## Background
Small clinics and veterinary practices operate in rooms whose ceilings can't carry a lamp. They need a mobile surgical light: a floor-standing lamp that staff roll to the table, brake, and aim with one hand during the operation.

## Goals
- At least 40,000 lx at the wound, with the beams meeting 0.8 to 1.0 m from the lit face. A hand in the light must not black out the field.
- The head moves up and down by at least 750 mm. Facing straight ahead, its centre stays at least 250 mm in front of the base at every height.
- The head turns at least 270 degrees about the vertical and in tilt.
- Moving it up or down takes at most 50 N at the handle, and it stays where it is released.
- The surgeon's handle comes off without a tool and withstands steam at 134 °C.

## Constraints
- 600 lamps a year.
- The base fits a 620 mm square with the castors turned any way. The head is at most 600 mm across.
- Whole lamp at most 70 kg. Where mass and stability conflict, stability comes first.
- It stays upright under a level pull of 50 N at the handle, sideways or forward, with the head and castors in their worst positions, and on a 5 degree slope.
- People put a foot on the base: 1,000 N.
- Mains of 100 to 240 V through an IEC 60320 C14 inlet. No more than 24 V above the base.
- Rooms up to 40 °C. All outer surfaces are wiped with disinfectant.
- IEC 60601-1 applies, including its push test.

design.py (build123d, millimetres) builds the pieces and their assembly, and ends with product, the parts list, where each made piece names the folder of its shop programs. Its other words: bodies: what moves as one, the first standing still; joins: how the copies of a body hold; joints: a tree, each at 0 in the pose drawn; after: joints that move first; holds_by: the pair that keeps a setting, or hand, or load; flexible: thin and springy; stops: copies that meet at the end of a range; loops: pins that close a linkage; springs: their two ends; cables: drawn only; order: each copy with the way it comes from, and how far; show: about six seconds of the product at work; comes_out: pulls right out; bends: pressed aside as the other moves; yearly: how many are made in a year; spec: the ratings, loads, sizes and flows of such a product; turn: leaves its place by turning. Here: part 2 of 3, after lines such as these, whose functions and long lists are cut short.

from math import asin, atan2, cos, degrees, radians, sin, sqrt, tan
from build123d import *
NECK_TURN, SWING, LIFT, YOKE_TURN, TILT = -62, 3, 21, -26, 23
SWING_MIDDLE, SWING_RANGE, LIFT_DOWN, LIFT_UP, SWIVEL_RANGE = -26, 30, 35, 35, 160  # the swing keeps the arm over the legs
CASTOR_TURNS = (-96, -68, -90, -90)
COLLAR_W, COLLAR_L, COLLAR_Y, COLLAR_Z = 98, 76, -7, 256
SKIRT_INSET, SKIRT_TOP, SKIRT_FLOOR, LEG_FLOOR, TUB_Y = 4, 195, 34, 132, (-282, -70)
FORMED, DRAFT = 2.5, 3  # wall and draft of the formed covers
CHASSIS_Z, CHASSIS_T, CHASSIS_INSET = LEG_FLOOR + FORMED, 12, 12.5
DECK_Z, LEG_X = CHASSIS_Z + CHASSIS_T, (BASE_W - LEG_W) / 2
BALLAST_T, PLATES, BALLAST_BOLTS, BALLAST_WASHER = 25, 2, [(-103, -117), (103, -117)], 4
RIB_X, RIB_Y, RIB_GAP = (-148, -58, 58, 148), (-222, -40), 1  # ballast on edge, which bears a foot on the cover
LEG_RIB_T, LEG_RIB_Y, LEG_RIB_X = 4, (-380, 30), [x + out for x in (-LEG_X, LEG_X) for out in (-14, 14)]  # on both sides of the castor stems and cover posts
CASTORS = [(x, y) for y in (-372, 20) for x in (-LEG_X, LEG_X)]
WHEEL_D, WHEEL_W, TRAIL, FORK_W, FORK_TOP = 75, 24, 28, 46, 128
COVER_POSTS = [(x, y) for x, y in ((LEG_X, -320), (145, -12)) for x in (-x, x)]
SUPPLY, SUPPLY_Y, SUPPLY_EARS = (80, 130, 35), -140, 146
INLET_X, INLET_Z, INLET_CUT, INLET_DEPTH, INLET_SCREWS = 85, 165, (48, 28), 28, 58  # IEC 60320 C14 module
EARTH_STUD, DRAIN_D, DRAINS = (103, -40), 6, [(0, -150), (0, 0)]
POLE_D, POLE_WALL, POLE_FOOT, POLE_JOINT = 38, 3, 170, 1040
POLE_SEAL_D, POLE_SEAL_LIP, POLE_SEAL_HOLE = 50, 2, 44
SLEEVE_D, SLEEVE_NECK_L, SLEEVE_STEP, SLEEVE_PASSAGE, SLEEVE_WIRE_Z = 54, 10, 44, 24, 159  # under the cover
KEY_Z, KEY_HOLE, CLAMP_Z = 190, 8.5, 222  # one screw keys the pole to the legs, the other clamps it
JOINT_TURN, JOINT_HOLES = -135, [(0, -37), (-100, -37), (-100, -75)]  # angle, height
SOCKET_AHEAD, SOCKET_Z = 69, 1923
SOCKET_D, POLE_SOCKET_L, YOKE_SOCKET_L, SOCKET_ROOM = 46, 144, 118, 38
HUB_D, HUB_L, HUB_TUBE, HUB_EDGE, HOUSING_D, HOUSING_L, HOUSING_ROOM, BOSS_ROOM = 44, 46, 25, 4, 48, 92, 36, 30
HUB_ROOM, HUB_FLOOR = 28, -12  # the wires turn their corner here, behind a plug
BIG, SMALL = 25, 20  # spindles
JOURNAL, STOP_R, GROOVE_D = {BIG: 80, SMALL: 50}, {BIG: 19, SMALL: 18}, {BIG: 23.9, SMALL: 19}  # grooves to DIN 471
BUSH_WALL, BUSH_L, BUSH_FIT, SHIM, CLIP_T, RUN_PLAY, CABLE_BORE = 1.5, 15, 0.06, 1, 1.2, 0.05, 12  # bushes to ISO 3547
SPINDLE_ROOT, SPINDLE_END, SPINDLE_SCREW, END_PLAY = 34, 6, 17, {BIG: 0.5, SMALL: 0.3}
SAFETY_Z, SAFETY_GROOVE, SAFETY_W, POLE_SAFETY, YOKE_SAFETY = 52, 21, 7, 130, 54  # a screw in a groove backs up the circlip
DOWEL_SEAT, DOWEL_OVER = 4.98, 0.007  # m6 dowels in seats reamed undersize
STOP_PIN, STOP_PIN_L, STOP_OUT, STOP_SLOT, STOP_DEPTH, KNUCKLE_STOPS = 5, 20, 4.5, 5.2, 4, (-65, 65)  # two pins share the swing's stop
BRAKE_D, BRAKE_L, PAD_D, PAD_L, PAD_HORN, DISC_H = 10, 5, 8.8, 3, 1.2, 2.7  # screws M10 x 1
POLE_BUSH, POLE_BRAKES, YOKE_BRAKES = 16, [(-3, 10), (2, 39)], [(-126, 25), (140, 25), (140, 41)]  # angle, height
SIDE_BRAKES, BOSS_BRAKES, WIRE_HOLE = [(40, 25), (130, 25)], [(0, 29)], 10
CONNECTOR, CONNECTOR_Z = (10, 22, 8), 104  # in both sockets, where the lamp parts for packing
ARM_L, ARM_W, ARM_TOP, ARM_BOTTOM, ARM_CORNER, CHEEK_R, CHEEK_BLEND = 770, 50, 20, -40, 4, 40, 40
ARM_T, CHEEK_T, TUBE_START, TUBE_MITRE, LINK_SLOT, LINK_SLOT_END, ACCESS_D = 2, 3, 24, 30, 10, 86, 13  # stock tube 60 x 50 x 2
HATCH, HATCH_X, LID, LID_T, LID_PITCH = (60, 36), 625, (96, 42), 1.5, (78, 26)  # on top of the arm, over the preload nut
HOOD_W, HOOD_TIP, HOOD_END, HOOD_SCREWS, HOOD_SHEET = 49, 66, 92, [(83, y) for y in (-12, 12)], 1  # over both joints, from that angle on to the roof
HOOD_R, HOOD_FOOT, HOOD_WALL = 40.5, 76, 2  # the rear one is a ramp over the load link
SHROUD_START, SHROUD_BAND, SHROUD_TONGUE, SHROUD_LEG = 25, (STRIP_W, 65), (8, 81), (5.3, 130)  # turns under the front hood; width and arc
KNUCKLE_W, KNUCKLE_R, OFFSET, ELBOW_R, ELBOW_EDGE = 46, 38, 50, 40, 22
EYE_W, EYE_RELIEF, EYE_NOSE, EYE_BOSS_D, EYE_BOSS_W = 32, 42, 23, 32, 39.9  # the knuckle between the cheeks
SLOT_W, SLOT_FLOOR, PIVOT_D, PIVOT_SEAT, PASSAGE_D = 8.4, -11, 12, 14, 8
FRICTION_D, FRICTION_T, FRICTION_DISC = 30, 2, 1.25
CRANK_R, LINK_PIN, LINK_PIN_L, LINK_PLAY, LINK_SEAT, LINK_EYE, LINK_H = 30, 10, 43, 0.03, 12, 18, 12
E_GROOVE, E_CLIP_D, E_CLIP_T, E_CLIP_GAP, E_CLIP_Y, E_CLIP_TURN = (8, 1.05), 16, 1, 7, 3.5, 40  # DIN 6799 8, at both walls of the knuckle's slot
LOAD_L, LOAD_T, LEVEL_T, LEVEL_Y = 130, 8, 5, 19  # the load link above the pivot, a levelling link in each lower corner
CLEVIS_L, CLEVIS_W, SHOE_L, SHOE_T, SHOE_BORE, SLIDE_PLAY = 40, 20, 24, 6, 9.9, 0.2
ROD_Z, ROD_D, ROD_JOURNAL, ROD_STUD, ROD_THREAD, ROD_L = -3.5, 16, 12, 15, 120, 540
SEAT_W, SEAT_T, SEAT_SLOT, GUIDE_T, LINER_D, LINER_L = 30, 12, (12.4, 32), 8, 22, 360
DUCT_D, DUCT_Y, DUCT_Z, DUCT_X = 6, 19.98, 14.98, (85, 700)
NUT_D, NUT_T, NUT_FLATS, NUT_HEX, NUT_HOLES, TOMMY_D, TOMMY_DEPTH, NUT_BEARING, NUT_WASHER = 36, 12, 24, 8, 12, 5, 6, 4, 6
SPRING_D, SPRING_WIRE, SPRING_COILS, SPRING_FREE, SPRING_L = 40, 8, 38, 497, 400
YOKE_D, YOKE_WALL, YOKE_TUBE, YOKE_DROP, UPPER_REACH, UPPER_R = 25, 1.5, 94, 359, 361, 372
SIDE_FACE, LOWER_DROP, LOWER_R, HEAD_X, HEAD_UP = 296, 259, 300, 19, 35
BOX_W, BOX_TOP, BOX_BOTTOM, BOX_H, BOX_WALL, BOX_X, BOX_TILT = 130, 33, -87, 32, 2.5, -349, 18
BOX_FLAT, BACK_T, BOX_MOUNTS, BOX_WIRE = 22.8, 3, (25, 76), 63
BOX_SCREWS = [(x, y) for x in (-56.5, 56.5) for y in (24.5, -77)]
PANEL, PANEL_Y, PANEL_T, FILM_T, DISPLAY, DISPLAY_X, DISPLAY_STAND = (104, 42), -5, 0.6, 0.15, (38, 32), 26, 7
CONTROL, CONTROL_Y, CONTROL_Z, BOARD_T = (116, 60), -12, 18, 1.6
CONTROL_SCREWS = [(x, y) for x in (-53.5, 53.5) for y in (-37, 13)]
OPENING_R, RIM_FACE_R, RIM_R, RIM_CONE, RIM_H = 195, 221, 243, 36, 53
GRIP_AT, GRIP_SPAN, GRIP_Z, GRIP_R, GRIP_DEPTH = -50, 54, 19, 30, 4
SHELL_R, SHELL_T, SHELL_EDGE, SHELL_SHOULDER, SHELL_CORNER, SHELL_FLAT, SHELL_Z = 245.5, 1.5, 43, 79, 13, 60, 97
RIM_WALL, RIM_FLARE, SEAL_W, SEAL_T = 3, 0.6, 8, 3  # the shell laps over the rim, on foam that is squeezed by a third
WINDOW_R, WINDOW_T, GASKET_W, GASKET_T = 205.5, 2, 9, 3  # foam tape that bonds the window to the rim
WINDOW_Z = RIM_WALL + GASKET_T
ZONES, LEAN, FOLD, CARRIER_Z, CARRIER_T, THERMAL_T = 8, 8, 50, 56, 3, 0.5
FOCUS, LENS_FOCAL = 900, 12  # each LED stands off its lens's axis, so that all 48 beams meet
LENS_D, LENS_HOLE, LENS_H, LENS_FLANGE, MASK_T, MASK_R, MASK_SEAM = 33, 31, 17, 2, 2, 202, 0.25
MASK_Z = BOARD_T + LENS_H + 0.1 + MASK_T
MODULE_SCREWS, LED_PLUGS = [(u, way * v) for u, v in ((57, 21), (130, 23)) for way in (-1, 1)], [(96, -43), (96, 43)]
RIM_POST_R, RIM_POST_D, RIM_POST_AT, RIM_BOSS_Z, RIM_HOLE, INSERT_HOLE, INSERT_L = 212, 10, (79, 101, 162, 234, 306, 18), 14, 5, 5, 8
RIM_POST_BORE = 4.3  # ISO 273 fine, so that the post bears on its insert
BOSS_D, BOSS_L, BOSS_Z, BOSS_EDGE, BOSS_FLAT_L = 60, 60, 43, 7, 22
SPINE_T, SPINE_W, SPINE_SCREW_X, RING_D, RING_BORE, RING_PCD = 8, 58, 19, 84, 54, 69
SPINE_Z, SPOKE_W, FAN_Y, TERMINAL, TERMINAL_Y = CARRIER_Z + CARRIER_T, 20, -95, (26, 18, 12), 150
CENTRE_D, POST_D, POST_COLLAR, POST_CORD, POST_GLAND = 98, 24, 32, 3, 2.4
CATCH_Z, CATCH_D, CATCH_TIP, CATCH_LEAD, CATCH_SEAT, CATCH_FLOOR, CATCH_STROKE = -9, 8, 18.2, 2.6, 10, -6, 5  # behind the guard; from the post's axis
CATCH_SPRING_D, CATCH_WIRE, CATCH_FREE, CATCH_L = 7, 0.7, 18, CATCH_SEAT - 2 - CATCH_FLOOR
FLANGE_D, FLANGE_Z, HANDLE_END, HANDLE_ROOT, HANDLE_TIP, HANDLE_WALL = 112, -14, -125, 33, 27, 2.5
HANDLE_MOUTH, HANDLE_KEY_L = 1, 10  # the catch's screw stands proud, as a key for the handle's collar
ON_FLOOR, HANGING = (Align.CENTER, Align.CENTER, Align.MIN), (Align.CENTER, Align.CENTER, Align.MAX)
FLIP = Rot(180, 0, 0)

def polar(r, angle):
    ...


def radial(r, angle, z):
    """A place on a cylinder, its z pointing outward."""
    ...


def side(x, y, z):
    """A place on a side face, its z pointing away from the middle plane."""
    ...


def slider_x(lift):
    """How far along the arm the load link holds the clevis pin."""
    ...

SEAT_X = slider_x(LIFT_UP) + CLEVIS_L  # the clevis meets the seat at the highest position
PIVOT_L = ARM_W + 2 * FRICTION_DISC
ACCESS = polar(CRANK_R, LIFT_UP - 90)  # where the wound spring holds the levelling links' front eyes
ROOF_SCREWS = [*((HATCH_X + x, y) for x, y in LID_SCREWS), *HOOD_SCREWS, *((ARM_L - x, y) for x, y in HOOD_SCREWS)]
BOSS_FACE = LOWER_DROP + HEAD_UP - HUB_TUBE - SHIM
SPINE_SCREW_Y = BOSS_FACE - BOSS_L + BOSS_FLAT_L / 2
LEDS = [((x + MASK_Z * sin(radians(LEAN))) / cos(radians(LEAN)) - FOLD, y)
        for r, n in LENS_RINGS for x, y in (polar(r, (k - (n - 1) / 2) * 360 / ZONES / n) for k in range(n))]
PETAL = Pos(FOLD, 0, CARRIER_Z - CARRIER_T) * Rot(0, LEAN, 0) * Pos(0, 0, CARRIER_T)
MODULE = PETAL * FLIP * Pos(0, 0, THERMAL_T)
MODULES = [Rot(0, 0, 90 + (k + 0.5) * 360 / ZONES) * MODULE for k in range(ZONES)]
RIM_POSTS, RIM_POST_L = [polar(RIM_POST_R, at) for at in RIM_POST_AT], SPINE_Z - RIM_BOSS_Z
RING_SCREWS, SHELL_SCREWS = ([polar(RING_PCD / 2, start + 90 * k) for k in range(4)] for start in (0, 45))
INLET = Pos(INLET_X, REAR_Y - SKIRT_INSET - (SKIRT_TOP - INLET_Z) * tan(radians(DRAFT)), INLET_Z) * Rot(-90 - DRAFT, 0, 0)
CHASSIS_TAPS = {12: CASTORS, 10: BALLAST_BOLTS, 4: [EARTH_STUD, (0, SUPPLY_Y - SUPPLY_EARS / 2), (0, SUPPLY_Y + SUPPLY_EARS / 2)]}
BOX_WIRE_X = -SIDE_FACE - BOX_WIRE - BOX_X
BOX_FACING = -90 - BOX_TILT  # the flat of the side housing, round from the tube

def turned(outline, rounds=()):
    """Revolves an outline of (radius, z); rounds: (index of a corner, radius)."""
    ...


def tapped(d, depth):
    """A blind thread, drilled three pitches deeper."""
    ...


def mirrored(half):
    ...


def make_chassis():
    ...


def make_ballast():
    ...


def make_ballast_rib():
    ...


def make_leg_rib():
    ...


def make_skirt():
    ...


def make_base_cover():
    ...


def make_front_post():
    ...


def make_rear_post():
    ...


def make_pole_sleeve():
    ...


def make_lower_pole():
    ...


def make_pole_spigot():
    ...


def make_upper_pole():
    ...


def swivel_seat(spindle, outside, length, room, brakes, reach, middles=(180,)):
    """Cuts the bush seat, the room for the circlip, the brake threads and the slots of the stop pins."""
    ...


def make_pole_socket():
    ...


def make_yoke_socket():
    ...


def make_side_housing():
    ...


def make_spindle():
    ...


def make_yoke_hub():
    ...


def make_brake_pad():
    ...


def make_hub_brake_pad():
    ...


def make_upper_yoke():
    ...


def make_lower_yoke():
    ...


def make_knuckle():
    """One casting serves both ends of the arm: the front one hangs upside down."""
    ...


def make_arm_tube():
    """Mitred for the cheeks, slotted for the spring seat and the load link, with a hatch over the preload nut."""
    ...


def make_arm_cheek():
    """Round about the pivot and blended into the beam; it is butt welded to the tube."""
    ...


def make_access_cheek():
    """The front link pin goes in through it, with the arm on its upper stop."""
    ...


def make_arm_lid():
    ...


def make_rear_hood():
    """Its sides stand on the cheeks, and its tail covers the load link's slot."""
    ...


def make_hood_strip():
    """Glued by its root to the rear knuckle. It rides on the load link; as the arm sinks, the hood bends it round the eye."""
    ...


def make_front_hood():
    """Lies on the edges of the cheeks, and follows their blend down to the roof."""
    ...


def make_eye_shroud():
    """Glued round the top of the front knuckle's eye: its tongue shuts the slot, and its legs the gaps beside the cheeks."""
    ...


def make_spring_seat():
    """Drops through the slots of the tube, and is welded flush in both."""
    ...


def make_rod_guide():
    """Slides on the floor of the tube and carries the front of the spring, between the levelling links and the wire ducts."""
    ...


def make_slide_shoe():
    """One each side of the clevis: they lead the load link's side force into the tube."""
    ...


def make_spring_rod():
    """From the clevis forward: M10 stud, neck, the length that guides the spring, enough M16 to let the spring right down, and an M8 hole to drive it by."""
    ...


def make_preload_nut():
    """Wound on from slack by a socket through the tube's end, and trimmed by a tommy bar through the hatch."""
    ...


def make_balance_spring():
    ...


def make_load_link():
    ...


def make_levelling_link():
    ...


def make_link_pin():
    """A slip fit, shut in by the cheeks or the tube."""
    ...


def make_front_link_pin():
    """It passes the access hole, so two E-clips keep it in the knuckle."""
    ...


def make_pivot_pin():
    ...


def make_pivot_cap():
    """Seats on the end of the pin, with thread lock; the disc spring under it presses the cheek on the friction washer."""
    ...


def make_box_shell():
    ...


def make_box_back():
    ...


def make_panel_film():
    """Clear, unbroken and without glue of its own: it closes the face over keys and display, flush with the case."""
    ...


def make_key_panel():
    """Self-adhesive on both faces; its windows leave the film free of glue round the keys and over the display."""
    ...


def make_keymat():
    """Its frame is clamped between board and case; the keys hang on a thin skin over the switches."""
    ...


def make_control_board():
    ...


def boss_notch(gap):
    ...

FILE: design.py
def rim_body(wall=0):
    """The rim's outside, or with a wall its room, with the hollow for the fingers."""
    slope = atan2(RIM_R - RIM_FACE_R, RIM_CONE)
    r, z = RIM_FACE_R + GRIP_Z * tan(slope) + (GRIP_R - GRIP_DEPTH) * cos(slope), GRIP_Z - (GRIP_R - GRIP_DEPTH) * sin(slope)
    span = GRIP_SPAN + 2 * degrees(wall / r)
    with BuildPart() as grip:
        with BuildSketch(Plane.XZ):
            with Locations((r, z)):
                Circle(GRIP_R + wall)
        revolve(axis=Axis.Z, revolution_arc=span)
        fillet(grip.faces().filter_by(GeomType.PLANE).edges(), GRIP_R + wall - 4)
    with BuildPart() as body:
        add(turned([(0, wall), (RIM_FACE_R - wall * tan(radians(45) - slope / 2), wall), (RIM_R - wall * 1.04, RIM_CONE + wall * 0.32),
                    (RIM_R + RIM_FLARE - wall, RIM_H), (0, RIM_H)], [(1, 7 - wall), (2, 12 - wall)]))
        add(Rot(0, 0, GRIP_AT - span / 2) * grip.part, mode=Mode.SUBTRACT)
    return body.part


def rim_notch():
    """Round the boss's seal, and open toward the back, where the shell covers it."""
    r = BOSS_D / 2 + 2 * SEAL_T / 3
    with BuildPart() as notch:
        with BuildSketch(Plane.XZ.offset(-BOSS_FACE)):
            with BuildLine():
                Polyline((r, BOSS_Z), (r + 0.5, RIM_H + 1), (-r - 0.5, RIM_H + 1), (-r, BOSS_Z))
                ThreePointArc((-r, BOSS_Z), (0, BOSS_Z - r), (r, BOSS_Z))
            make_face()
        extrude(amount=BOSS_L)
    return notch.part


def make_rim():
    """With bosses for the inserts, which also centre the window."""
    with BuildPart() as rim:
        add(rim_body())
        add([rim_body(RIM_WALL), rim_notch()], mode=Mode.SUBTRACT)
        Hole(OPENING_R)
        with Locations(*RIM_POSTS):
            add(turned([(INSERT_HOLE / 2 - 0.15, 1), (RIM_POST_D / 2 + 0.2, 1), (RIM_POST_D / 2, RIM_BOSS_Z), (INSERT_HOLE / 2, RIM_BOSS_Z)]))
    return rim.part


def shell_line():
    """The inside of the shell, from the middle of its back to its edge."""
    with BuildLine() as line:
        Line((0, SHELL_Z), (SHELL_FLAT, SHELL_Z))
        dome = TangentArc((SHELL_FLAT, SHELL_Z), (SHELL_R, SHELL_SHOULDER), tangent=(1, 0))
        Line(dome @ 1, (SHELL_R, SHELL_EDGE))
    with BuildSketch() as room:
        make_face([*line.edges(), *Wire.make_polygon([(SHELL_R, SHELL_EDGE), (0, SHELL_EDGE), (0, SHELL_Z)], False).edges()])
        fillet(room.vertices().sort_by_distance((SHELL_R, SHELL_SHOULDER))[0], SHELL_CORNER)
    return Wire([e for e in room.edges() if e.center().X > 1 and e.center().Y > SHELL_EDGE + 1])


def make_shell():
    with BuildPart() as shell:
        with BuildSketch(Plane.XZ) as wall:
            add(max((Face(shell_line().offset_2d(SHELL_T, side=s)) for s in (Side.LEFT, Side.RIGHT)), key=lambda f: f.area))
        revolve(axis=Axis.Z)
        add(boss_notch(2 * SEAL_T / 3), mode=Mode.SUBTRACT)
        with Locations(*SHELL_SCREWS):
            Hole(2.75)
    return shell.part


def make_window():
    with BuildPart() as window:
        Cylinder(WINDOW_R, WINDOW_T, align=ON_FLOOR)
        Hole(POST_D / 2 + 0.3)
    return window.part


def make_gasket():
    with BuildPart() as gasket:
        Cylinder(WINDOW_R, GASKET_T, align=ON_FLOOR)
        Hole(WINDOW_R - GASKET_W)
    return gasket.part


def flank(u, gap):
    """A point on the side of a zone, a gap away from the line between two zones."""
    return u, (FOLD + u * cos(radians(LEAN))) * tan(radians(180 / ZONES)) - gap


def petal_outline():
    with BuildSketch() as outline:
        Polygon(*mirrored([(146, 48), flank(128, 3.5), flank(0, 3.5)]), align=None)
        with Locations(*MODULE_SCREWS):
            Circle(1.7, mode=Mode.SUBTRACT)
    return outline.sketch


def carrier_middle():
    root = flank(0, 3.5)[1]
    with BuildSketch() as outline:
        Polygon(*[Vector(FOLD, y).rotate(Axis.Z, (k + 0.5) * 360 / ZONES) for k in range(ZONES) for y in (-root, root)], align=None)
        Circle(4.5, mode=Mode.SUBTRACT)
        with Locations(*RING_SCREWS):
            Circle(2.75, mode=Mode.SUBTRACT)
    return outline.sketch


def make_carrier():
    """Eight petals, each folded forward so that its beams meet the others'."""
    with BuildPart() as petal:
        with BuildSketch(Plane.YZ.offset(FOLD)):
            with Locations((0, CARRIER_Z + CARRIER_T / 2)):
                Rectangle(2 * flank(0, 3.5)[1], CARRIER_T)
        revolve(axis=Axis((FOLD, 0, CARRIER_Z - CARRIER_T), (0, 1, 0)), revolution_arc=LEAN)
        with BuildSketch(Plane(PETAL)):
            add(petal_outline())
        extrude(amount=CARRIER_T)
    with BuildPart() as carrier:
        extrude(Pos(0, 0, CARRIER_Z) * carrier_middle(), CARRIER_T, dir=(0, 0, 1))
        with PolarLocations(0, ZONES, 180 / ZONES):
            add(petal.part)
    return carrier.part


LED_BOARD = mirrored([(141, 20), (134, 54), flank(116, 6), flank(26, 6)])


def make_zone_sheet(thickness):
    with BuildPart() as sheet:
        with BuildSketch():
            Polygon(*LED_BOARD, align=None)
            with Locations(*MODULE_SCREWS):
                Circle(1.6, mode=Mode.SUBTRACT)
        extrude(amount=thickness)
    return sheet.part


def make_led_board():
    return make_zone_sheet(BOARD_T)


def make_thermal_pad():
    return make_zone_sheet(THERMAL_T)


def led_seat(u, v):
    """Where the LED lies under the lens at (u, v), to send its beam through the focus."""
    beam = (MODULE.inverse() * Pos(0, 0, -FOCUS)).position - Vector(u, v, MASK_Z)
    return u - LENS_FOCAL * beam.X / beam.Z, v - LENS_FOCAL * beam.Y / beam.Z


def make_mask():
    """The face of one zone: collars centre the lenses, bosses take the screws, and a lip carries the window. z points to the light."""
    head = MODULE.inverse()
    axis, r = (-FOLD + MASK_Z * sin(radians(LEAN))) / cos(radians(LEAN)), MASK_R / cos(radians(LEAN))
    with BuildPart() as mask:
        with Locations((axis, 0, MASK_Z - MASK_T)):
            Cone(r, r - 0.4, 20, align=ON_FLOOR)
        with Locations((axis, 0, MASK_Z)):
            Cone(r - MASK_T, r - MASK_T + 0.4, 20, align=ON_FLOOR, mode=Mode.SUBTRACT)
            Cylinder(CENTRE_D / 2 + 1.5, 10, mode=Mode.SUBTRACT)
        for way in (-1, 1):
            split(bisect_by=Plane(head * Rot(0, 0, way * 180 / ZONES) * Rot(way * 90, 0, 0)).offset(MASK_SEAM))
        split(bisect_by=Plane(head * Pos(0, 0, WINDOW_Z + WINDOW_T)))
        with Locations(*[(u, v, MASK_Z - MASK_T) for u, v in LEDS]):
            Cylinder(LENS_D / 2 + 1.4, 2.5, align=HANGING)
            Cylinder(LENS_D / 2 + 0.15, 2.5, align=HANGING, mode=Mode.SUBTRACT)
            Hole(LENS_HOLE / 2)
        with BuildSketch(Plane.XY.offset(BOARD_T)):
            with Locations(*MODULE_SCREWS):
                Circle(2.9)
        extrude(amount=MASK_Z - MASK_T - BOARD_T, taper=-0.5)
        with Locations(*[(u, v, BOARD_T) for u, v in MODULE_SCREWS]):
            Cone(1.2, 1.05, LENS_H - 1, align=ON_FLOOR, mode=Mode.SUBTRACT)
    return mask.part


def make_rim_post():
    return make_ring(RIM_POST_BORE, RIM_POST_D, RIM_POST_L)

def make_boss():
    with BuildPart() as boss:
        Cylinder(BOSS_D / 2, BOSS_L, align=ON_FLOOR)
        fillet(boss.edges().sort_by(Axis.Z)[0], BOSS_EDGE)
        swivel_seat(SMALL, BOSS_D, BOSS_L, BOSS_ROOM, BOSS_BRAKES, SWIVEL_RANGE, [90])
        with Locations(radial(SPINE_Z - BOSS_Z, 0, BOSS_L - BOSS_FLAT_L / 2)):
            Box(BOSS_FLAT_L, BOSS_D, BOSS_D, align=ON_FLOOR, mode=Mode.SUBTRACT)
            with GridLocations(0, 2 * SPINE_SCREW_X, 1, 2):
                tapped(6, 14)
    return boss.part


def make_spine():
    """From the boss to the middle of the head, with spokes that carry the rim; a fan between the far two balances boss and yoke."""
    left, right = RIM_POSTS[3:5]
    with BuildPart() as spine:
        with BuildSketch() as outline:
            with BuildLine():
                Polyline(right, (0, 0), left)
                RadiusArc(left, right, -RIM_POST_R)
            make_face()
            split(bisect_by=Plane.XZ.offset(-FAN_Y))
            Circle(RING_D / 2 + 3)
            Rectangle(SPINE_W, SPINE_SCREW_Y + BOSS_FLAT_L / 2 - 0.5, align=(Align.CENTER, Align.MIN))
            SlotCenterPoint((0, RIM_POSTS[0][1]), RIM_POSTS[0], SPOKE_W)
            for x, y in RIM_POSTS[2:]:
                SlotCenterPoint((x / 2, y / 2), (x, y), SPOKE_W)
            fillet(outline.vertices().filter_by(lambda v: Vector(v).length < RIM_POST_R * 0.6 or abs(abs(v.X) - SPINE_W / 2) < 0.01), 4)
        extrude(amount=SPINE_T)
        for d, places in ((9, [(0, 0)]), (6, RING_SCREWS), (6.6, [(x, SPINE_SCREW_Y) for x in (-SPINE_SCREW_X, SPINE_SCREW_X)]), (RIM_HOLE, RIM_POSTS), (4, [(0, TERMINAL_Y)])):
            with Locations(*places):
                Hole(d / 2)
    return spine.part

def make_heat_ring():
    """Leads the heat from the carrier into the shell, and holds the shell."""
    high = SHELL_Z - SPINE_Z - SPINE_T
    with BuildPart() as ring:
        Cylinder(RING_D / 2, high, align=ON_FLOOR)
        Hole(RING_BORE / 2)
        with Locations(*[Pos(x, y, 0) * FLIP for x, y in RING_SCREWS], *[Pos(x, y, high) for x, y in SHELL_SCREWS]):
            tapped(5, 11)
    return ring.part


def make_centre_cap():
    front, r = WINDOW_Z + WINDOW_T, CENTRE_D / 2
    with BuildPart() as cap:
        add(turned([(POST_D / 2 + 0.2, front), (r - 1, front), (r, CARRIER_Z), (r - 2, CARRIER_Z), (r - 3, front + 2), (POST_D / 2 + 0.2, front + 2)], [(1, 4), (4, 2)]))
    return cap.part


def grip_r(z):
    """The outside radius of the handle's grip."""
    return (HANDLE_TIP + (HANDLE_ROOT - HANDLE_TIP) * (z - HANDLE_END) / (HANDLE_MOUTH - HANDLE_END)) / 2


POST_TIP, POST_STEP, POST_SHOULDER = HANDLE_END + HANDLE_WALL + 0.5, HANDLE_MOUTH + 0.5, WINDOW_Z - POST_GLAND
CATCH_R = grip_r(CATCH_Z) - HANDLE_WALL


def make_handle_post():
    """Its collar clamps O-ring, window and centre cap against the carrier."""
    r = [grip_r(z) - HANDLE_WALL - 0.2 for z in (POST_TIP, POST_STEP)]
    with BuildPart() as post:
        add(turned([(0, POST_TIP), (r[0], POST_TIP), (r[1], POST_STEP), (POST_COLLAR / 2, POST_STEP), (POST_COLLAR / 2, POST_SHOULDER), (POST_D / 2, POST_SHOULDER),
                    (POST_D / 2, CARRIER_Z), (0, CARRIER_Z)], [(1, 7)]))
        with Locations((0, 0, CARRIER_Z)):
            tapped(8, 17)
        with Locations(radial(CATCH_R, -90, CATCH_Z)):
            Hole(CATCH_D / 2 + 0.1)
            Hole(BRAKE_D / 2 - 0.5, CATCH_R + CATCH_SEAT)
            Hole(BRAKE_D / 2, CATCH_R + CATCH_FLOOR + 2)
    return post.part


def make_catch_pin():
    """A button with a flange that keeps it in, and a stem that guides its spring and ends its stroke."""
    r, stem = CATCH_D / 2, CATCH_FLOOR + CATCH_STROKE
    return turned([(0, stem), (2, stem), (2, CATCH_SEAT - 2), (r + 0.4, CATCH_SEAT - 2), (r + 0.4, CATCH_SEAT), (r, CATCH_SEAT), (r, CATCH_TIP - CATCH_LEAD),
                   (r - CATCH_LEAD, CATCH_TIP), (0, CATCH_TIP)])


def make_catch_spring():
    return make_ring(CATCH_SPRING_D - 2 * CATCH_WIRE, CATCH_SPRING_D, CATCH_L)


GUARD_ROOT = FLANGE_Z - 12


def collar_r(z):
    """The outside radius of the handle's collar, drafted toward its mouth."""
    return HANDLE_ROOT / 2 + (HANDLE_MOUTH - z) * tan(radians(0.7))


def handle_rooms():
    """The bore, with a lead-in for the catch, and the dish at the back of the guard."""
    w, lead, r = HANDLE_WALL, HANDLE_MOUTH - 3.5, FLANGE_D / 2 - HANDLE_WALL
    bore = turned([(0, HANDLE_END + w), (grip_r(HANDLE_END + w) - w, HANDLE_END + w), (grip_r(lead) - w, lead), (HANDLE_ROOT / 2 - 0.5, HANDLE_MOUTH), (0, HANDLE_MOUTH)], [(1, 9 - w)])
    dish = turned([(collar_r(FLANGE_Z), FLANGE_Z), (collar_r(GUARD_ROOT + w), GUARD_ROOT + w), (r, FLANGE_Z - 4.5 + w), (r + 0.1, FLANGE_Z)], [(1, 1), (2, 1)])
    return [bore, dish]


def handle_moulding():
    """A grip that flares into the hand guard; the collar behind it has a funnel slot for the key."""
    key = BRAKE_D / 2 + 0.3
    with BuildPart() as handle:
        add(turned([(0, HANDLE_END), (HANDLE_TIP / 2, HANDLE_END), (grip_r(GUARD_ROOT), GUARD_ROOT), (FLANGE_D / 2 - 0.1, FLANGE_Z - 4.5), (FLANGE_D / 2, FLANGE_Z),
                    (collar_r(FLANGE_Z), FLANGE_Z), (HANDLE_ROOT / 2, HANDLE_MOUTH), (0, HANDLE_MOUTH)], [(1, 9), (2, 9), (3, 3.5)]))
        add(handle_rooms(), mode=Mode.SUBTRACT)
        with BuildSketch(Plane.XZ):
            half = [(key, CATCH_Z - key), (key + 0.3, HANDLE_MOUTH - 4), (key + 4, HANDLE_MOUTH)]
            Polygon(*half, *((-x, z) for x, z in reversed(half)), align=None)
        extrude(amount=HANDLE_ROOT / 2 + 2, mode=Mode.SUBTRACT)
    return handle.part


def make_handle():
    with BuildPart() as handle:
        add(handle_moulding())
        with Locations(radial(HANDLE_ROOT / 2 + 1, 90, CATCH_Z)):
            Hole(CATCH_D / 2 + 0.25, 8)
    return handle.part


# Bought parts
def make_ring(bore, d, high):
    with BuildPart() as ring:
        Cylinder(d / 2, high, align=ON_FLOOR)
        Hole(bore / 2)
    return ring.part


def make_bush(bore, d, high):
    return make_ring(bore, d + BUSH_FIT, high)


def make_screw(d, length, head, high, rounding=0.4):
    with BuildPart() as screw:
        Cylinder(head / 2, high, align=ON_FLOOR)
        fillet(screw.edges().sort_by(Axis.Z)[-1], rounding)
        Cylinder(d / 2, length, align=HANGING)
        with BuildSketch(Plane.XY.offset(high)):
            RegularPolygon(0.35 * d, 6, major_radius=False)
        extrude(amount=-high / 2, mode=Mode.SUBTRACT)
    return screw.part


def make_set_screw(d, length):
    with BuildPart() as screw:
        Cylinder(d / 2, length, align=HANGING)
        chamfer(screw.edges().sort_by(Axis.Z)[0], 0.6)
        with BuildSketch():
            RegularPolygon(d / 4, 6, major_radius=False)
        extrude(amount=-2.3, mode=Mode.SUBTRACT)
    return screw.part


def make_sunk_screw(d, length):
    with BuildPart() as screw:
        add(turned([(0, 0), (1.12 * d, 0), (d / 2, -0.62 * d), (d / 2, -length), (0, -length)]))
        with BuildSketch():
            RegularPolygon(0.3 * d, 6, major_radius=False)
        extrude(amount=-0.4 * d, mode=Mode.SUBTRACT)
    return screw.part


def make_dowel(d, length):
    with BuildPart() as pin:
        Cylinder((d + DOWEL_OVER) / 2, length, align=ON_FLOOR)
        chamfer(pin.edges().filter_by(GeomType.CIRCLE), d / 10)
    return pin.part


def make_nut(d, flats, high):
    with BuildPart() as nut:
        with BuildSketch():
            RegularPolygon(flats / 2, 6, major_radius=False)
        extrude(amount=high)
        Hole(d / 2)
    return nut.part


def make_insert():
    with BuildPart() as insert:
        Cylinder(INSERT_HOLE / 2, INSERT_L, align=HANGING)
        Hole(2)
    return insert.part


def make_circlip(d):
    with BuildPart() as clip:
        with Locations((-0.7, 0, 0)):
            Cylinder(GROOVE_D[d] / 2 + 1.9, CLIP_T, align=ON_FLOOR)
        Hole(GROOVE_D[d] / 2)
        Box(d, 2, 5, align=(Align.MIN, Align.CENTER, Align.CENTER), mode=Mode.SUBTRACT)
    return clip.part


def make_e_clip():
    with BuildPart() as clip:
        add(make_ring(E_GROOVE[0], E_CLIP_D, E_CLIP_T))
        Box(E_CLIP_D, E_CLIP_GAP, 5, align=(Align.MIN, Align.CENTER, Align.CENTER), mode=Mode.SUBTRACT)
    return clip.part


def make_plug(d, bore):
    r = bore / 2 + 0.2
    return turned([(0, 2), (d / 2, 2), (d / 2, 0), (r, 0), (r, -7), (r - 1, -8), (r - 2.5, -8), (r - 2.5, 0), (0, 0)], [(1, 1)])


def make_grommet():
    r = WIRE_HOLE / 2
    return turned([(r - 1, -1), (r + 1, -1), (r + 1, 0), (r + 0.1, 0), (r + 0.1, 7), (r - 1, 7)])


def make_pole_seal():
    """A grommet in the cover, whose lip grips the pole."""
    r, groove, lip = POLE_D / 2 - 0.4, POLE_SEAL_HOLE / 2, POLE_SEAL_LIP
    return turned([(r, lip), (POLE_SEAL_D / 2, lip), (POLE_SEAL_D / 2, 0), (groove, 0), (groove, -FORMED), (groove + lip, -FORMED), (groove + 1, -FORMED - lip), (r, -FORMED - lip)], [(1, 1.5)])


def make_shell_seal():
    low, high = ((RIM_R + RIM_FLARE * (z - RIM_CONE) / (RIM_H - RIM_CONE), z) for z in (SHELL_EDGE + 0.5, SHELL_EDGE + 0.5 + SEAL_W))
    with BuildPart() as seal:
        add(turned([low, (low[0] + SEAL_T, low[1]), (high[0] + SEAL_T, high[1]), high]))
        add(boss_notch(SEAL_T), mode=Mode.SUBTRACT)
    return seal.part


def make_boss_seal():
    """A closed ring of tape round the boss, laid along the notches of rim and shell."""
    edge = [(RIM_FACE_R + 1, 0), (SHELL_R + SHELL_T + 0.5, SHELL_EDGE - 2), (SHELL_R + SEAL_W / 2, SHELL_SHOULDER)]
    with BuildPart() as seal:
        add(boss_notch(SEAL_T))
        add(boss_notch(0), mode=Mode.SUBTRACT)
        add(turned([*edge, *((r - SEAL_W, z) for r, z in reversed(edge))]), mode=Mode.INTERSECT)
    return seal.part


def make_connector():
    with BuildPart() as connector:
        Box(*CONNECTOR)
        chamfer(connector.edges().filter_by(Axis.Y), 1)
    return connector.part


def make_terminal():
    with BuildPart() as block:
        Box(*TERMINAL, align=ON_FLOOR)
        with Locations((0, 0, TERMINAL[2])):
            CounterBoreHole(2.25, 4.25, TERMINAL[2] - 2)
    return block.part


def make_access_plug():
    r = ACCESS_D / 2 + 0.1
    return turned([(0, 1), (r + 1, 1), (r + 1, 0), (r, 0), (r, -CHEEK_T), (0, -CHEEK_T)], [(1, 0.6)])


def make_clevis():
    with BuildPart() as clevis:
        with Locations((-12, 0, 0)):
            Box(CLEVIS_L - 3, CLEVIS_W, CLEVIS_W, align=(Align.MIN, Align.CENTER, Align.CENTER))
            Box(32, LINK_PIN, CLEVIS_W, align=(Align.MIN, Align.CENTER, Align.CENTER), mode=Mode.SUBTRACT)
        with Locations(radial(CLEVIS_L, 0, 0)):
            Cylinder(9, 15, align=HANGING)
            Hole(5, 20)
        with Locations(side(0, 0, 0)):
            Hole(LINK_PIN / 2)
    return clevis.part


def make_castor_stem():
    return turned([(0, FORK_TOP - 20), (6, FORK_TOP - 20), (6, FORK_TOP), (11.5, FORK_TOP), (11.5, CHASSIS_Z), (6, CHASSIS_Z), (6, DECK_Z), (0, DECK_Z)])


def make_castor_fork():
    with BuildPart() as fork:
        with BuildSketch(Plane.XZ) as cheek:
            Polygon((-23, 112), (-23, 80), (TRAIL - 22, 14), (TRAIL + 30, 14), (TRAIL + 12, 112), align=None)
            fillet(cheek.vertices().group_by(Axis.Y)[0], 24)
            fillet(cheek.vertices().filter_by_position(Axis.Y, 70, 120), 12)
        extrude(amount=FORK_W / 2 - 1, both=True)
        fillet(fork.edges().filter_by(lambda e: abs(e.center().Y) > 1), 6)
        add(turned([(0, 95), (FORK_W / 2, 95), (FORK_W / 2, FORK_TOP), (0, FORK_TOP)], [(2, 7)]))
        with Locations(side(TRAIL, 0, WHEEL_D / 2)):
            Cylinder(WHEEL_D / 2 + 3, WHEEL_W + 2, mode=Mode.SUBTRACT)
            Hole(4)
        with Locations((0, 0, FORK_TOP)):
            Hole(6.05, 20)
        add(make_castor_pedal(), mode=Mode.SUBTRACT)
    return fork.part


def make_castor_pedal():
    with BuildPart() as pedal:
        with BuildSketch(Plane.XZ) as profile:
            Polygon((33, 104), (33, 82), (60, 78), (82, 72), (84, 77), (62, 88), (56, 100), align=None)
            fillet(profile.vertices(), 2)
        extrude(amount=17, both=True)
    return pedal.part


def make_castor_wheel():
    return turned([(4.05, -WHEEL_W / 2), (WHEEL_D / 2, -WHEEL_W / 2), (WHEEL_D / 2, WHEEL_W / 2), (4.05, WHEEL_W / 2)], [(1, 8), (2, 8)])


def make_castor_axle():
    y = FORK_W / 2 - 1
    return turned([(0, -y - 1.5), (12, -y - 1), (12, -y), (4, -y), (4, y), (12, y), (12, y + 1), (0, y + 1.5)])


def make_supply():
    with BuildPart() as supply:
        Box(*SUPPLY, align=ON_FLOOR)
        Box(30, SUPPLY_EARS + 10, 1.5, align=ON_FLOOR)
        with GridLocations(0, SUPPLY_EARS, 1, 2):
            Hole(2.25)
    return supply.part


def make_inlet():
    with BuildPart() as inlet:
        with BuildSketch():
            RectangleRounded(INLET_CUT[0] - 0.6, INLET_CUT[1] - 0.6, 2.5)
        extrude(amount=-INLET_DEPTH)
        with BuildSketch():
            RectangleRounded(INLET_SCREWS + 10, INLET_CUT[1] + 5, 4)
            with GridLocations(INLET_SCREWS, 0, 2, 1):
                Circle(1.7, mode=Mode.SUBTRACT)
        extrude(amount=3)
        with Locations((-10, 0, 3)):
            Box(24, 16.5, 16, align=HANGING, mode=Mode.SUBTRACT)
        with Locations((-17, -2, -13), (-10, 2, -13), (-3, -2, -13)):
            Box(2, 4, 14, align=ON_FLOOR)
        with Locations((8, 0, 3), (18, 0, 3)):  # fuse drawer and rocker
            Box(8, 20, 3, align=ON_FLOOR)
    return inlet.part


def make_earth_lug():
    with BuildPart() as lug:
        with BuildSketch():
            SlotCenterPoint((6, 0), (0, 0), 8)
            Circle(2.15, mode=Mode.SUBTRACT)
        extrude(amount=0.8)
    return lug.part


def make_display():
    with BuildPart() as display:
        Box(DISPLAY[0] + 4, DISPLAY[1] + 6, 1.2, align=ON_FLOOR)
        Box(*DISPLAY, 5, align=ON_FLOOR)
        with Locations((0, DISPLAY[1] / 2 + 1.5, 0)):
            Box(10, 2.5, DISPLAY_STAND, align=HANGING)
    return display.part


def make_lens():
    with BuildPart() as lens:
        with BuildSketch(Plane.XZ):
            with BuildLine():
                neck = LENS_H - LENS_FLANGE
                Polyline((LENS_HOLE / 2, neck), (LENS_D / 2, neck), (LENS_D / 2, LENS_H), (0, LENS_H), (0, 6), (3.5, 5), (3.5, 0), (6, 0))
                SagittaArc((6, 0), (LENS_HOLE / 2, neck), -1.2)
            make_face()
        revolve(axis=Axis.Z)
    return lens.part


def make_o_ring(bore, cord):
    with BuildPart() as ring:
        Torus((bore + cord) / 2, cord / 2)
    return ring.part


# Where the parts lie
NECK = Rot(0, 0, NECK_TURN)
JOINT = Pos(0, 0, POLE_JOINT) * Rot(0, 0, JOINT_TURN)
POLE_SOCKET = NECK * Pos(SOCKET_AHEAD, 0, SOCKET_Z)
REAR = POLE_SOCKET * Rot(0, 0, SWING) * Pos(OFFSET, 0, -SHIM - KNUCKLE_R)
ARM = REAR * Rot(0, -LIFT, 0)
FRONT = ARM * Pos(ARM_L, 0, 0) * Rot(0, LIFT + 180, 0)
KNUCKLES = [REAR, FRONT]
SPINDLES = [k * Pos(-OFFSET, 0, KNUCKLE_R) for k in KNUCKLES]
YOKE = Pos(SPINDLES[1].position) * Pos(0, 0, -SHIM - YOKE_TUBE - YOKE_DROP) * Rot(0, 0, YOKE_TURN)
YOKE_SOCKET = YOKE * Pos(0, 0, YOKE_DROP + YOKE_TUBE) * Rot(0, 180, 0)
HOUSING = YOKE * Pos(-SIDE_FACE, 0, 0) * Rot(0, -90, 0)
CRADLE = YOKE * Rot(TILT, 0, 0)
HUBS = [CRADLE * Pos(SHIM - SIDE_FACE, 0, 0) * Rot(0, -90, 180), CRADLE * Pos(HEAD_X, 0, HUB_TUBE - LOWER_DROP) * Rot(0, 0, 180)]
HEAD = CRADLE * Pos(HEAD_X, 0, HEAD_UP) * Rot(-90, 0, 0) * Pos(0, 0, -BOSS_Z)
BOSS = HEAD * Pos(0, BOSS_FACE, BOSS_Z) * Rot(90, 0, 90)
BOX = YOKE * Pos(BOX_X, 0, 0) * Rot(90 + BOX_TILT, 0, 0) * Pos(0, 0, BOX_FLAT + BACK_T)
ZONE = [HEAD * m for m in MODULES]
CATCH = HEAD * radial(0, 90, CATCH_Z)
SWIVELS = [(POLE_SOCKET, BIG, POLE_BUSH, POLE_BRAKES), (YOKE_SOCKET, BIG, 0, YOKE_BRAKES), (HOUSING, SMALL, 0, SIDE_BRAKES), (BOSS, SMALL, 0, BOSS_BRAKES)]
BUSHES = {d: [at * Pos(0, 0, z) for at, size, first, _ in SWIVELS if size == d for z in (first, JOURNAL[d] - BUSH_L)] for d in JOURNAL}
SHIMS = {d: [at * Pos(0, 0, z) for at, size, *_ in SWIVELS if size == d for z in (-SHIM, JOURNAL[d])] for d in JOURNAL}
CLIPS = {d: [at * Pos(0, 0, JOURNAL[d] + SHIM + END_PLAY[d] - 0.05) for at, size, *_ in SWIVELS if size == d] for d in JOURNAL}
PADS = [at * radial((d - RUN_PLAY) / 2, *brake) for at, d, _, brakes in SWIVELS for brake in brakes]
STOP_SEATS = [*(s * Pos(*polar(STOP_R[BIG], KNUCKLE_STOPS[0])) for s in SPINDLES), *(h * Pos(STOP_R[SMALL], 0) for h in HUBS), SPINDLES[0] * Pos(*polar(STOP_R[BIG], KNUCKLE_STOPS[1]))]
STOP_PINS = [seat * Pos(0, 0, STOP_OUT - STOP_PIN_L) for seat in STOP_SEATS]
SAFETY_SCREWS = [at * radial(SOCKET_D / 2, angle, SAFETY_Z) for at, angle in ((POLE_SOCKET, POLE_SAFETY), (YOKE_SOCKET, YOKE_SAFETY))]
CONNECTORS = [at * Pos(0, 0, CONNECTOR_Z) for at in (POLE_SOCKET, YOKE_SOCKET)]

PIVOT_BUSHES, FRICTIONS, CAPS = ([k * side(0, way * y, 0) for k in KNUCKLES for way in (-1, 1)] for y in (SLOT_W / 2 + 0.3, EYE_BOSS_W / 2, PIVOT_L / 2))
PIVOTS = [k * side(0, 0, 0) for k in KNUCKLES]
ARM_END = ARM * Pos(ARM_L, 0, 0) * Rot(0, 0, 180)
CHEEKS = [end * Pos(0, way * (ARM_W - CHEEK_T) / 2 + CHEEK_T / 2, 0) * Rot(90, 0, 0) for end in (ARM, ARM_END) for way in (1, -1)]
ACCESS_PLUG = CHEEKS[3] * Pos(*ACCESS, CHEEK_T)
CLEVIS = ARM * Pos(slider_x(LIFT), 0, ROD_Z)
SHOES = [CLEVIS * Pos(0, way * ((CLEVIS_W + SHOE_T) / 2 + SLIDE_PLAY) + SHOE_T / 2, 0) * Rot(90, 0, 0) for way in (-1, 1)]
LINK_PINS = [at * Rot(-90, 0, 0) for at in (REAR * Pos(0, 0, CRANK_R), CLEVIS, REAR * Pos(0, 0, -CRANK_R), FRONT * Pos(0, 0, CRANK_R))]
E_CLIPS = [LINK_PINS[3] * Pos(0, 0, y - E_CLIP_T / 2) * Rot(0, 0, 180 + E_CLIP_TURN) for y in (-E_CLIP_Y, E_CLIP_Y)]
LOAD_LINK = Location(Plane(LINK_PINS[0].position, CLEVIS.position - LINK_PINS[0].position, Plane(PIVOTS[0]).z_dir)) * Pos(0, 0, -LOAD_T / 2)
LEVEL_LINKS = [REAR * Pos(0, way * LEVEL_Y + LEVEL_T / 2, -CRANK_R) * Rot(0, -LIFT, 0) * Rot(90, 0, 0) for way in (-1, 1)]

ROD_LINE = ARM * Pos(0, 0, ROD_Z) * Rot(90, 90, 0)
SEAT, ROD, SPRING, SPRING_END = (ROD_LINE * Pos(0, 0, x) for x in (SEAT_X, slider_x(LIFT) + CLEVIS_L, SEAT_X + SEAT_T, SEAT_X + SEAT_T + SPRING_L))
DUCTS = [ARM * Pos(DUCT_X[0], y, DUCT_Z) * Rot(0, 90, 0) for y in (DUCT_Y, -DUCT_Y)]
ARM_LID = ARM * Pos(HATCH_X, 0, ARM_TOP)
ROOF_BOLTS = [ARM * Pos(x, y, ARM_TOP + t) for (x, y), t in zip(ROOF_SCREWS, [LID_T] * 4 + [HOOD_WALL] * 2 + [HOOD_SHEET] * 2)]
BALLAST_SEATS = [Pos(x, y, CHASSIS_Z - PLATES * BALLAST_T) * FLIP for x, y in BALLAST_BOLTS]
FORKS = [Pos(x, y, 0) * Rot(0, 0, turn) for (x, y), turn in zip(CASTORS, CASTOR_TURNS)]
AXLES = [f * side(TRAIL, 0, WHEEL_D / 2) for f in FORKS]
JOINT_SCREWS = [JOINT * radial(POLE_D / 2 - 0.1, *at) for at in JOINT_HOLES]
SPINDLE_SCREWS = [s * side(0, KNUCKLE_W / 2 - 0.1, -SPINDLE_SCREW) for s in SPINDLES]
INLET_HOLES = [INLET * Pos(x, 0, 0) for x in (-INLET_SCREWS / 2, INLET_SCREWS / 2)]
TERMINAL_AT = HEAD * Pos(0, TERMINAL_Y, SPINE_Z + SPINE_T)
M4_SCREWS = [Pos(*EARTH_STUD, DECK_Z + 1.3), *(Pos(x, y, DECK_Z + 1.5) for x, y in CHASSIS_TAPS[4][1:]),
             *(HOUSING * radial(BOX_FLAT + BACK_T, BOX_FACING, z) for z in BOX_MOUNTS), TERMINAL_AT * Pos(0, 0, 2)]
LENSES = [z * Pos(u, v, BOARD_T) for z in ZONE for u, v in LEDS]
RIM_BOSSES = [HEAD * Pos(x, y, RIM_BOSS_Z) for x, y in RIM_POSTS]
ZONE_SCREWS = [z * Pos(u, v, -THERMAL_T - CARRIER_T) * FLIP for z in ZONE for u, v in MODULE_SCREWS]
CASE_SCREWS = [*(BOX * Pos(x, y, CONTROL_Z) * FLIP for x, y in CONTROL_SCREWS), *(BOX * Pos(x, y, -BACK_T) * FLIP for x, y in BOX_SCREWS)]
RING_BOLTS = [HEAD * Pos(x, y, CARRIER_Z) * FLIP for x, y in RING_SCREWS]
SHELL_BOLTS = [HEAD * Pos(x, y, SHELL_Z + SHELL_T) for x, y in SHELL_SCREWS]
SPINE_BOLTS = [HEAD * Pos(x, SPINE_SCREW_Y, SPINE_Z + SPINE_T) for x in (-SPINE_SCREW_X, SPINE_SCREW_X)]
GROMMETS = [POLE_SOCKET * radial(SOCKET_ROOM / 2 - 1, 180, YOKE_TUBE), YOKE_SOCKET * radial(SOCKET_ROOM / 2 - 1, 0, YOKE_TUBE),
            HOUSING * radial(HOUSING_ROOM / 2 - 1.2, 0, UPPER_REACH - SIDE_FACE), BOX * Pos(BOX_WIRE_X, 0, 0) * FLIP,
            radial(SLEEVE_D / 2, -90, SLEEVE_WIRE_Z) * FLIP, *(hub * radial(HUB_ROOM / 2 - 1.4, 0, -HUB_TUBE) for hub in HUBS)]
HUB_PLUGS = [hub * Pos(0, 0, -HUB_L) * FLIP for hub in HUBS]
PLUGS = [POLE_SOCKET * Pos(0, 0, POLE_SOCKET_L), YOKE_SOCKET * Pos(0, 0, YOKE_SOCKET_L)]


def each(piece, places):
    return [place * piece for place in places]


if __name__ == "__main__":
    assembly = Compound(children=[
        Pos(0, 0, CHASSIS_Z) * make_chassis(),  # Chassis-1
        Pos(0, 0, CHASSIS_Z) * make_pole_sleeve(),  # Pole sleeve-1
        *each(make_ballast(), [Pos(0, 0, CHASSIS_Z - (k + 1) * BALLAST_T) for k in range(PLATES)]),  # Ballast plate
        *each(make_ballast_rib(), [Pos(x - BALLAST_T / 2, 0, DECK_Z) * Rot(90, 90, 0) for x in RIB_X]),  # Ballast rib
        *each(make_leg_rib(), [Pos(x - LEG_RIB_T / 2, 0, DECK_Z) * Rot(90, 90, 0) for x in LEG_RIB_X]),  # Leg rib
        *each(make_ring(10.5, 25, BALLAST_WASHER), BALLAST_SEATS),  # Ballast washer
        *each(make_screw(10, 65, 16, 10), [p * Pos(0, 0, BALLAST_WASHER) for p in BALLAST_SEATS]),  # Ballast bolt
        Pos(0, 0, 0) * make_skirt(),  # Skirt-1
        Pos(0, 0, 0) * make_base_cover(),  # Base cover-1
        Pos(0, 0, COLLAR_Z) * make_pole_seal(),  # Pole seal-1
        *each(make_front_post(), [Pos(x, y, DECK_Z) for x, y in COVER_POSTS[:2]]),  # Front cover post
        *each(make_rear_post(), [Pos(x, y, DECK_Z) for x, y in COVER_POSTS[2:]]),  # Rear cover post
        *each(make_screw(4.2, 25, 8, 3.4, 2), [Pos(x, y, LEG_FLOOR) * FLIP for x, y in COVER_POSTS]),  # Cover screw
        *each(make_castor_stem(), FORKS),  # Castor stem
        *each(make_castor_fork(), FORKS),  # Castor fork
        *each(make_castor_pedal(), FORKS),  # Castor brake pedal
        *each(make_castor_axle(), AXLES),  # Castor axle
        *each(make_castor_wheel(), AXLES),  # Castor wheel
        Pos(0, SUPPLY_Y, DECK_Z) * make_supply(),  # Power supply-1
        INLET * make_inlet(),  # Mains inlet-1
        *each(make_screw(3, 10, 5.6, 2.4, 1.2), [p * Pos(0, 0, 3) for p in INLET_HOLES]),  # Inlet screw
        *each(make_nut(3, 5.5, 2.4), [p * Pos(0, 0, -FORMED) * FLIP for p in INLET_HOLES]),  # Inlet nut
        Pos(*EARTH_STUD, DECK_Z) * make_ring(4.3, 8, 0.5),  # Earth washer-1
        Pos(*EARTH_STUD, DECK_Z + 0.5) * Rot(0, 0, 90) * make_earth_lug(),  # Earth lug-1
        *each(make_screw(4, 8, 7.6, 2.2, 1.8), M4_SCREWS),  # Button screw
        JOINT * make_lower_pole(),  # Lower pole-1
        radial(SLEEVE_D / 2, -90, KEY_Z) * make_screw(8, 12, 13, 8),  # Pole key screw-1
        radial(POLE_D / 2 + 8, -90, CLAMP_Z) * make_set_screw(8, 8),  # Pole clamp screw-1
        JOINT * make_pole_spigot(),  # Pole spigot-1
        *each(make_sunk_screw(4, 10), JOINT_SCREWS),  # Pole joint screw
        NECK * make_upper_pole(),  # Upper pole-1
        POLE_SOCKET * make_pole_socket(),  # Pole socket-1
        *each(make_plug(SOCKET_D, SOCKET_ROOM), PLUGS),  # Socket plug
        *each(make_grommet(), GROMMETS),  # Grommet
        *each(make_connector(), CONNECTORS),  # Wire connector
        *each(make_bush(BIG, BIG + 2 * BUSH_WALL, BUSH_L), BUSHES[BIG]),  # Socket bush
        *each(make_bush(SMALL, SMALL + 2 * BUSH_WALL, BUSH_L), BUSHES[SMALL]),  # Hub bush
        *each(make_ring(BIG + 0.1, 32, SHIM), SHIMS[BIG]),  # Socket thrust washer
        *each(make_ring(SMALL + 0.1, 28, SHIM), SHIMS[SMALL]),  # Hub thrust washer
        *each(make_circlip(BIG), CLIPS[BIG]),  # Socket circlip
        *each(make_circlip(SMALL), CLIPS[SMALL]),  # Hub circlip
        *each(make_dowel(STOP_PIN, STOP_PIN_L), STOP_PINS),  # Stop pin
        *each(make_screw(5, 12, 9.5, 2.75, 2.2), SAFETY_SCREWS),  # Safety screw
        *each(make_brake_pad(), PADS[:5]),  # Brake pad
        *each(make_hub_brake_pad(), PADS[5:]),  # Hub brake pad
        *each(make_ring(4.2, 8, DISC_H), [p * Pos(0, 0, PAD_L) for p in PADS[:2] + PADS[5:]]),  # Brake disc spring
        *each(make_ring(4.2, 8, DISC_H), [p * Pos(0, 0, PAD_L) for p in PADS[2:5]]),  # Yoke disc spring
        *each(make_set_screw(BRAKE_D, BRAKE_L), [p * Pos(0, 0, PAD_L + DISC_H + BRAKE_L) for p in PADS]),  # Brake screw
        *each(make_knuckle(), KNUCKLES),  # Knuckle
        *each(make_spindle(), SPINDLES),  # Spindle
        *each(make_sunk_screw(5, 16), SPINDLE_SCREWS),  # Spindle screw
        *each(make_bush(PIVOT_D, PIVOT_SEAT, BUSH_L), PIVOT_BUSHES),  # Pivot bush
        *each(make_ring(PIVOT_D + 0.2, 28, FRICTION_DISC), [p * Pos(0, 0, -FRICTION_DISC) for p in CAPS]),  # Friction disc spring
        *each(make_ring(PIVOT_D + 0.2, FRICTION_D, FRICTION_T), FRICTIONS),  # Friction washer
        *each(make_pivot_pin(), PIVOTS),  # Pivot pin
        *each(make_pivot_cap(), CAPS),  # Pivot cap
        ARM * make_arm_tube(),  # Arm tube-1
        *each(make_arm_cheek(), CHEEKS[:3]),  # Arm cheek
        CHEEKS[3] * make_access_cheek(),  # Access cheek-1
        ACCESS_PLUG * make_access_plug(),  # Access cap-1
        ARM_LID * make_arm_lid(),  # Arm lid-1
        ARM * make_rear_hood(),  # Rear hood-1
        REAR * make_hood_strip(),  # Hood strip-1
        ARM_END * make_front_hood(),  # Front hood-1
        FRONT * Rot(-90, 0, SHROUD_START) * make_eye_shroud(),  # Eye shroud-1
        *each(make_screw(4, 6, 7.6, 2.2, 1.8), ROOF_BOLTS),  # Lid screw
        SEAT * make_spring_seat(),  # Spring seat-1
        ROD * make_spring_rod(),  # Spring rod-1
        SPRING * make_balance_spring(),  # Balance spring-1
        SPRING_END * Pos(0, 0, -LINER_L) * make_ring(ROD_D + 0.2, LINER_D, LINER_L),  # Spring liner-1
        SPRING_END * make_ring(ROD_D + 1, SPRING_D, NUT_WASHER),  # Spring washer-1
        SPRING_END * Pos(0, 0, NUT_WASHER) * make_rod_guide(),  # Rod guide-1
        SPRING_END * Pos(0, 0, NUT_WASHER + GUIDE_T) * make_ring(ROD_D + 1, 30, NUT_BEARING),  # Nut bearing-1
        SPRING_END * Pos(0, 0, NUT_WASHER + GUIDE_T + NUT_BEARING) * make_preload_nut(),  # Preload nut-1
        *each(make_ring(4, DUCT_D, DUCT_X[1] - DUCT_X[0]), DUCTS),  # Wire duct
        CLEVIS * make_clevis(),  # Clevis-1
        *each(make_slide_shoe(), SHOES),  # Slide shoe
        LOAD_LINK * make_load_link(),  # Load link-1
        *each(make_bush(LINK_PIN, LINK_SEAT, LOAD_T), [LOAD_LINK * Pos(x, 0, 0) for x in (0, LOAD_L)]),  # Link bush
        *each(make_levelling_link(), LEVEL_LINKS),  # Levelling link
        *each(make_bush(LINK_PIN, LINK_SEAT, LEVEL_T), [link * Pos(x, 0, 0) for link in LEVEL_LINKS for x in (0, ARM_L)]),  # Levelling bush

        *each(make_link_pin(), LINK_PINS[:3]),  # Link pin
        LINK_PINS[3] * make_front_link_pin(),  # Front link pin-1
        *each(make_e_clip(), E_CLIPS),  # Link pin clip
        YOKE_SOCKET * make_yoke_socket(),  # Yoke socket-1
        YOKE * make_upper_yoke(),  # Upper yoke-1
        HOUSING * make_side_housing(),  # Side housing-1
        HOUSING * Pos(0, 0, HOUSING_L) * make_plug(HUB_D, HOUSING_ROOM),  # Housing plug-1

        *each(make_yoke_hub(), HUBS),  # Yoke hub
        *each(make_plug(HUB_D - 2 * HUB_EDGE, HUB_ROOM), HUB_PLUGS),  # Hub cap
        CRADLE * Pos(HEAD_X, 0, 0) * make_lower_yoke(),  # Lower yoke-1
        BOX * make_box_shell(),  # Control case-1
        BOX * Pos(0, 0, -BACK_T) * make_box_back(),  # Control back plate-1
        BOX * Pos(0, 0, BOX_H - FILM_T - PANEL_T) * make_key_panel(),  # Key panel-1
        BOX * Pos(0, 0, BOX_H - FILM_T) * make_panel_film(),  # Panel film-1
        BOX * Pos(0, 0, CONTROL_Z + BOARD_T) * make_keymat(),  # Keymat-1
        BOX * Pos(0, 0, CONTROL_Z) * make_control_board(),  # Control board-1
        BOX * Pos(DISPLAY_X, PANEL_Y, CONTROL_Z + BOARD_T + DISPLAY_STAND) * make_display(),  # Display-1
        *each(make_ring(2.2, 4, DISPLAY_STAND), [BOX * Pos(DISPLAY_X + x, PANEL_Y - 17, CONTROL_Z + BOARD_T) for x in (-18, 18)]),  # Display spacer
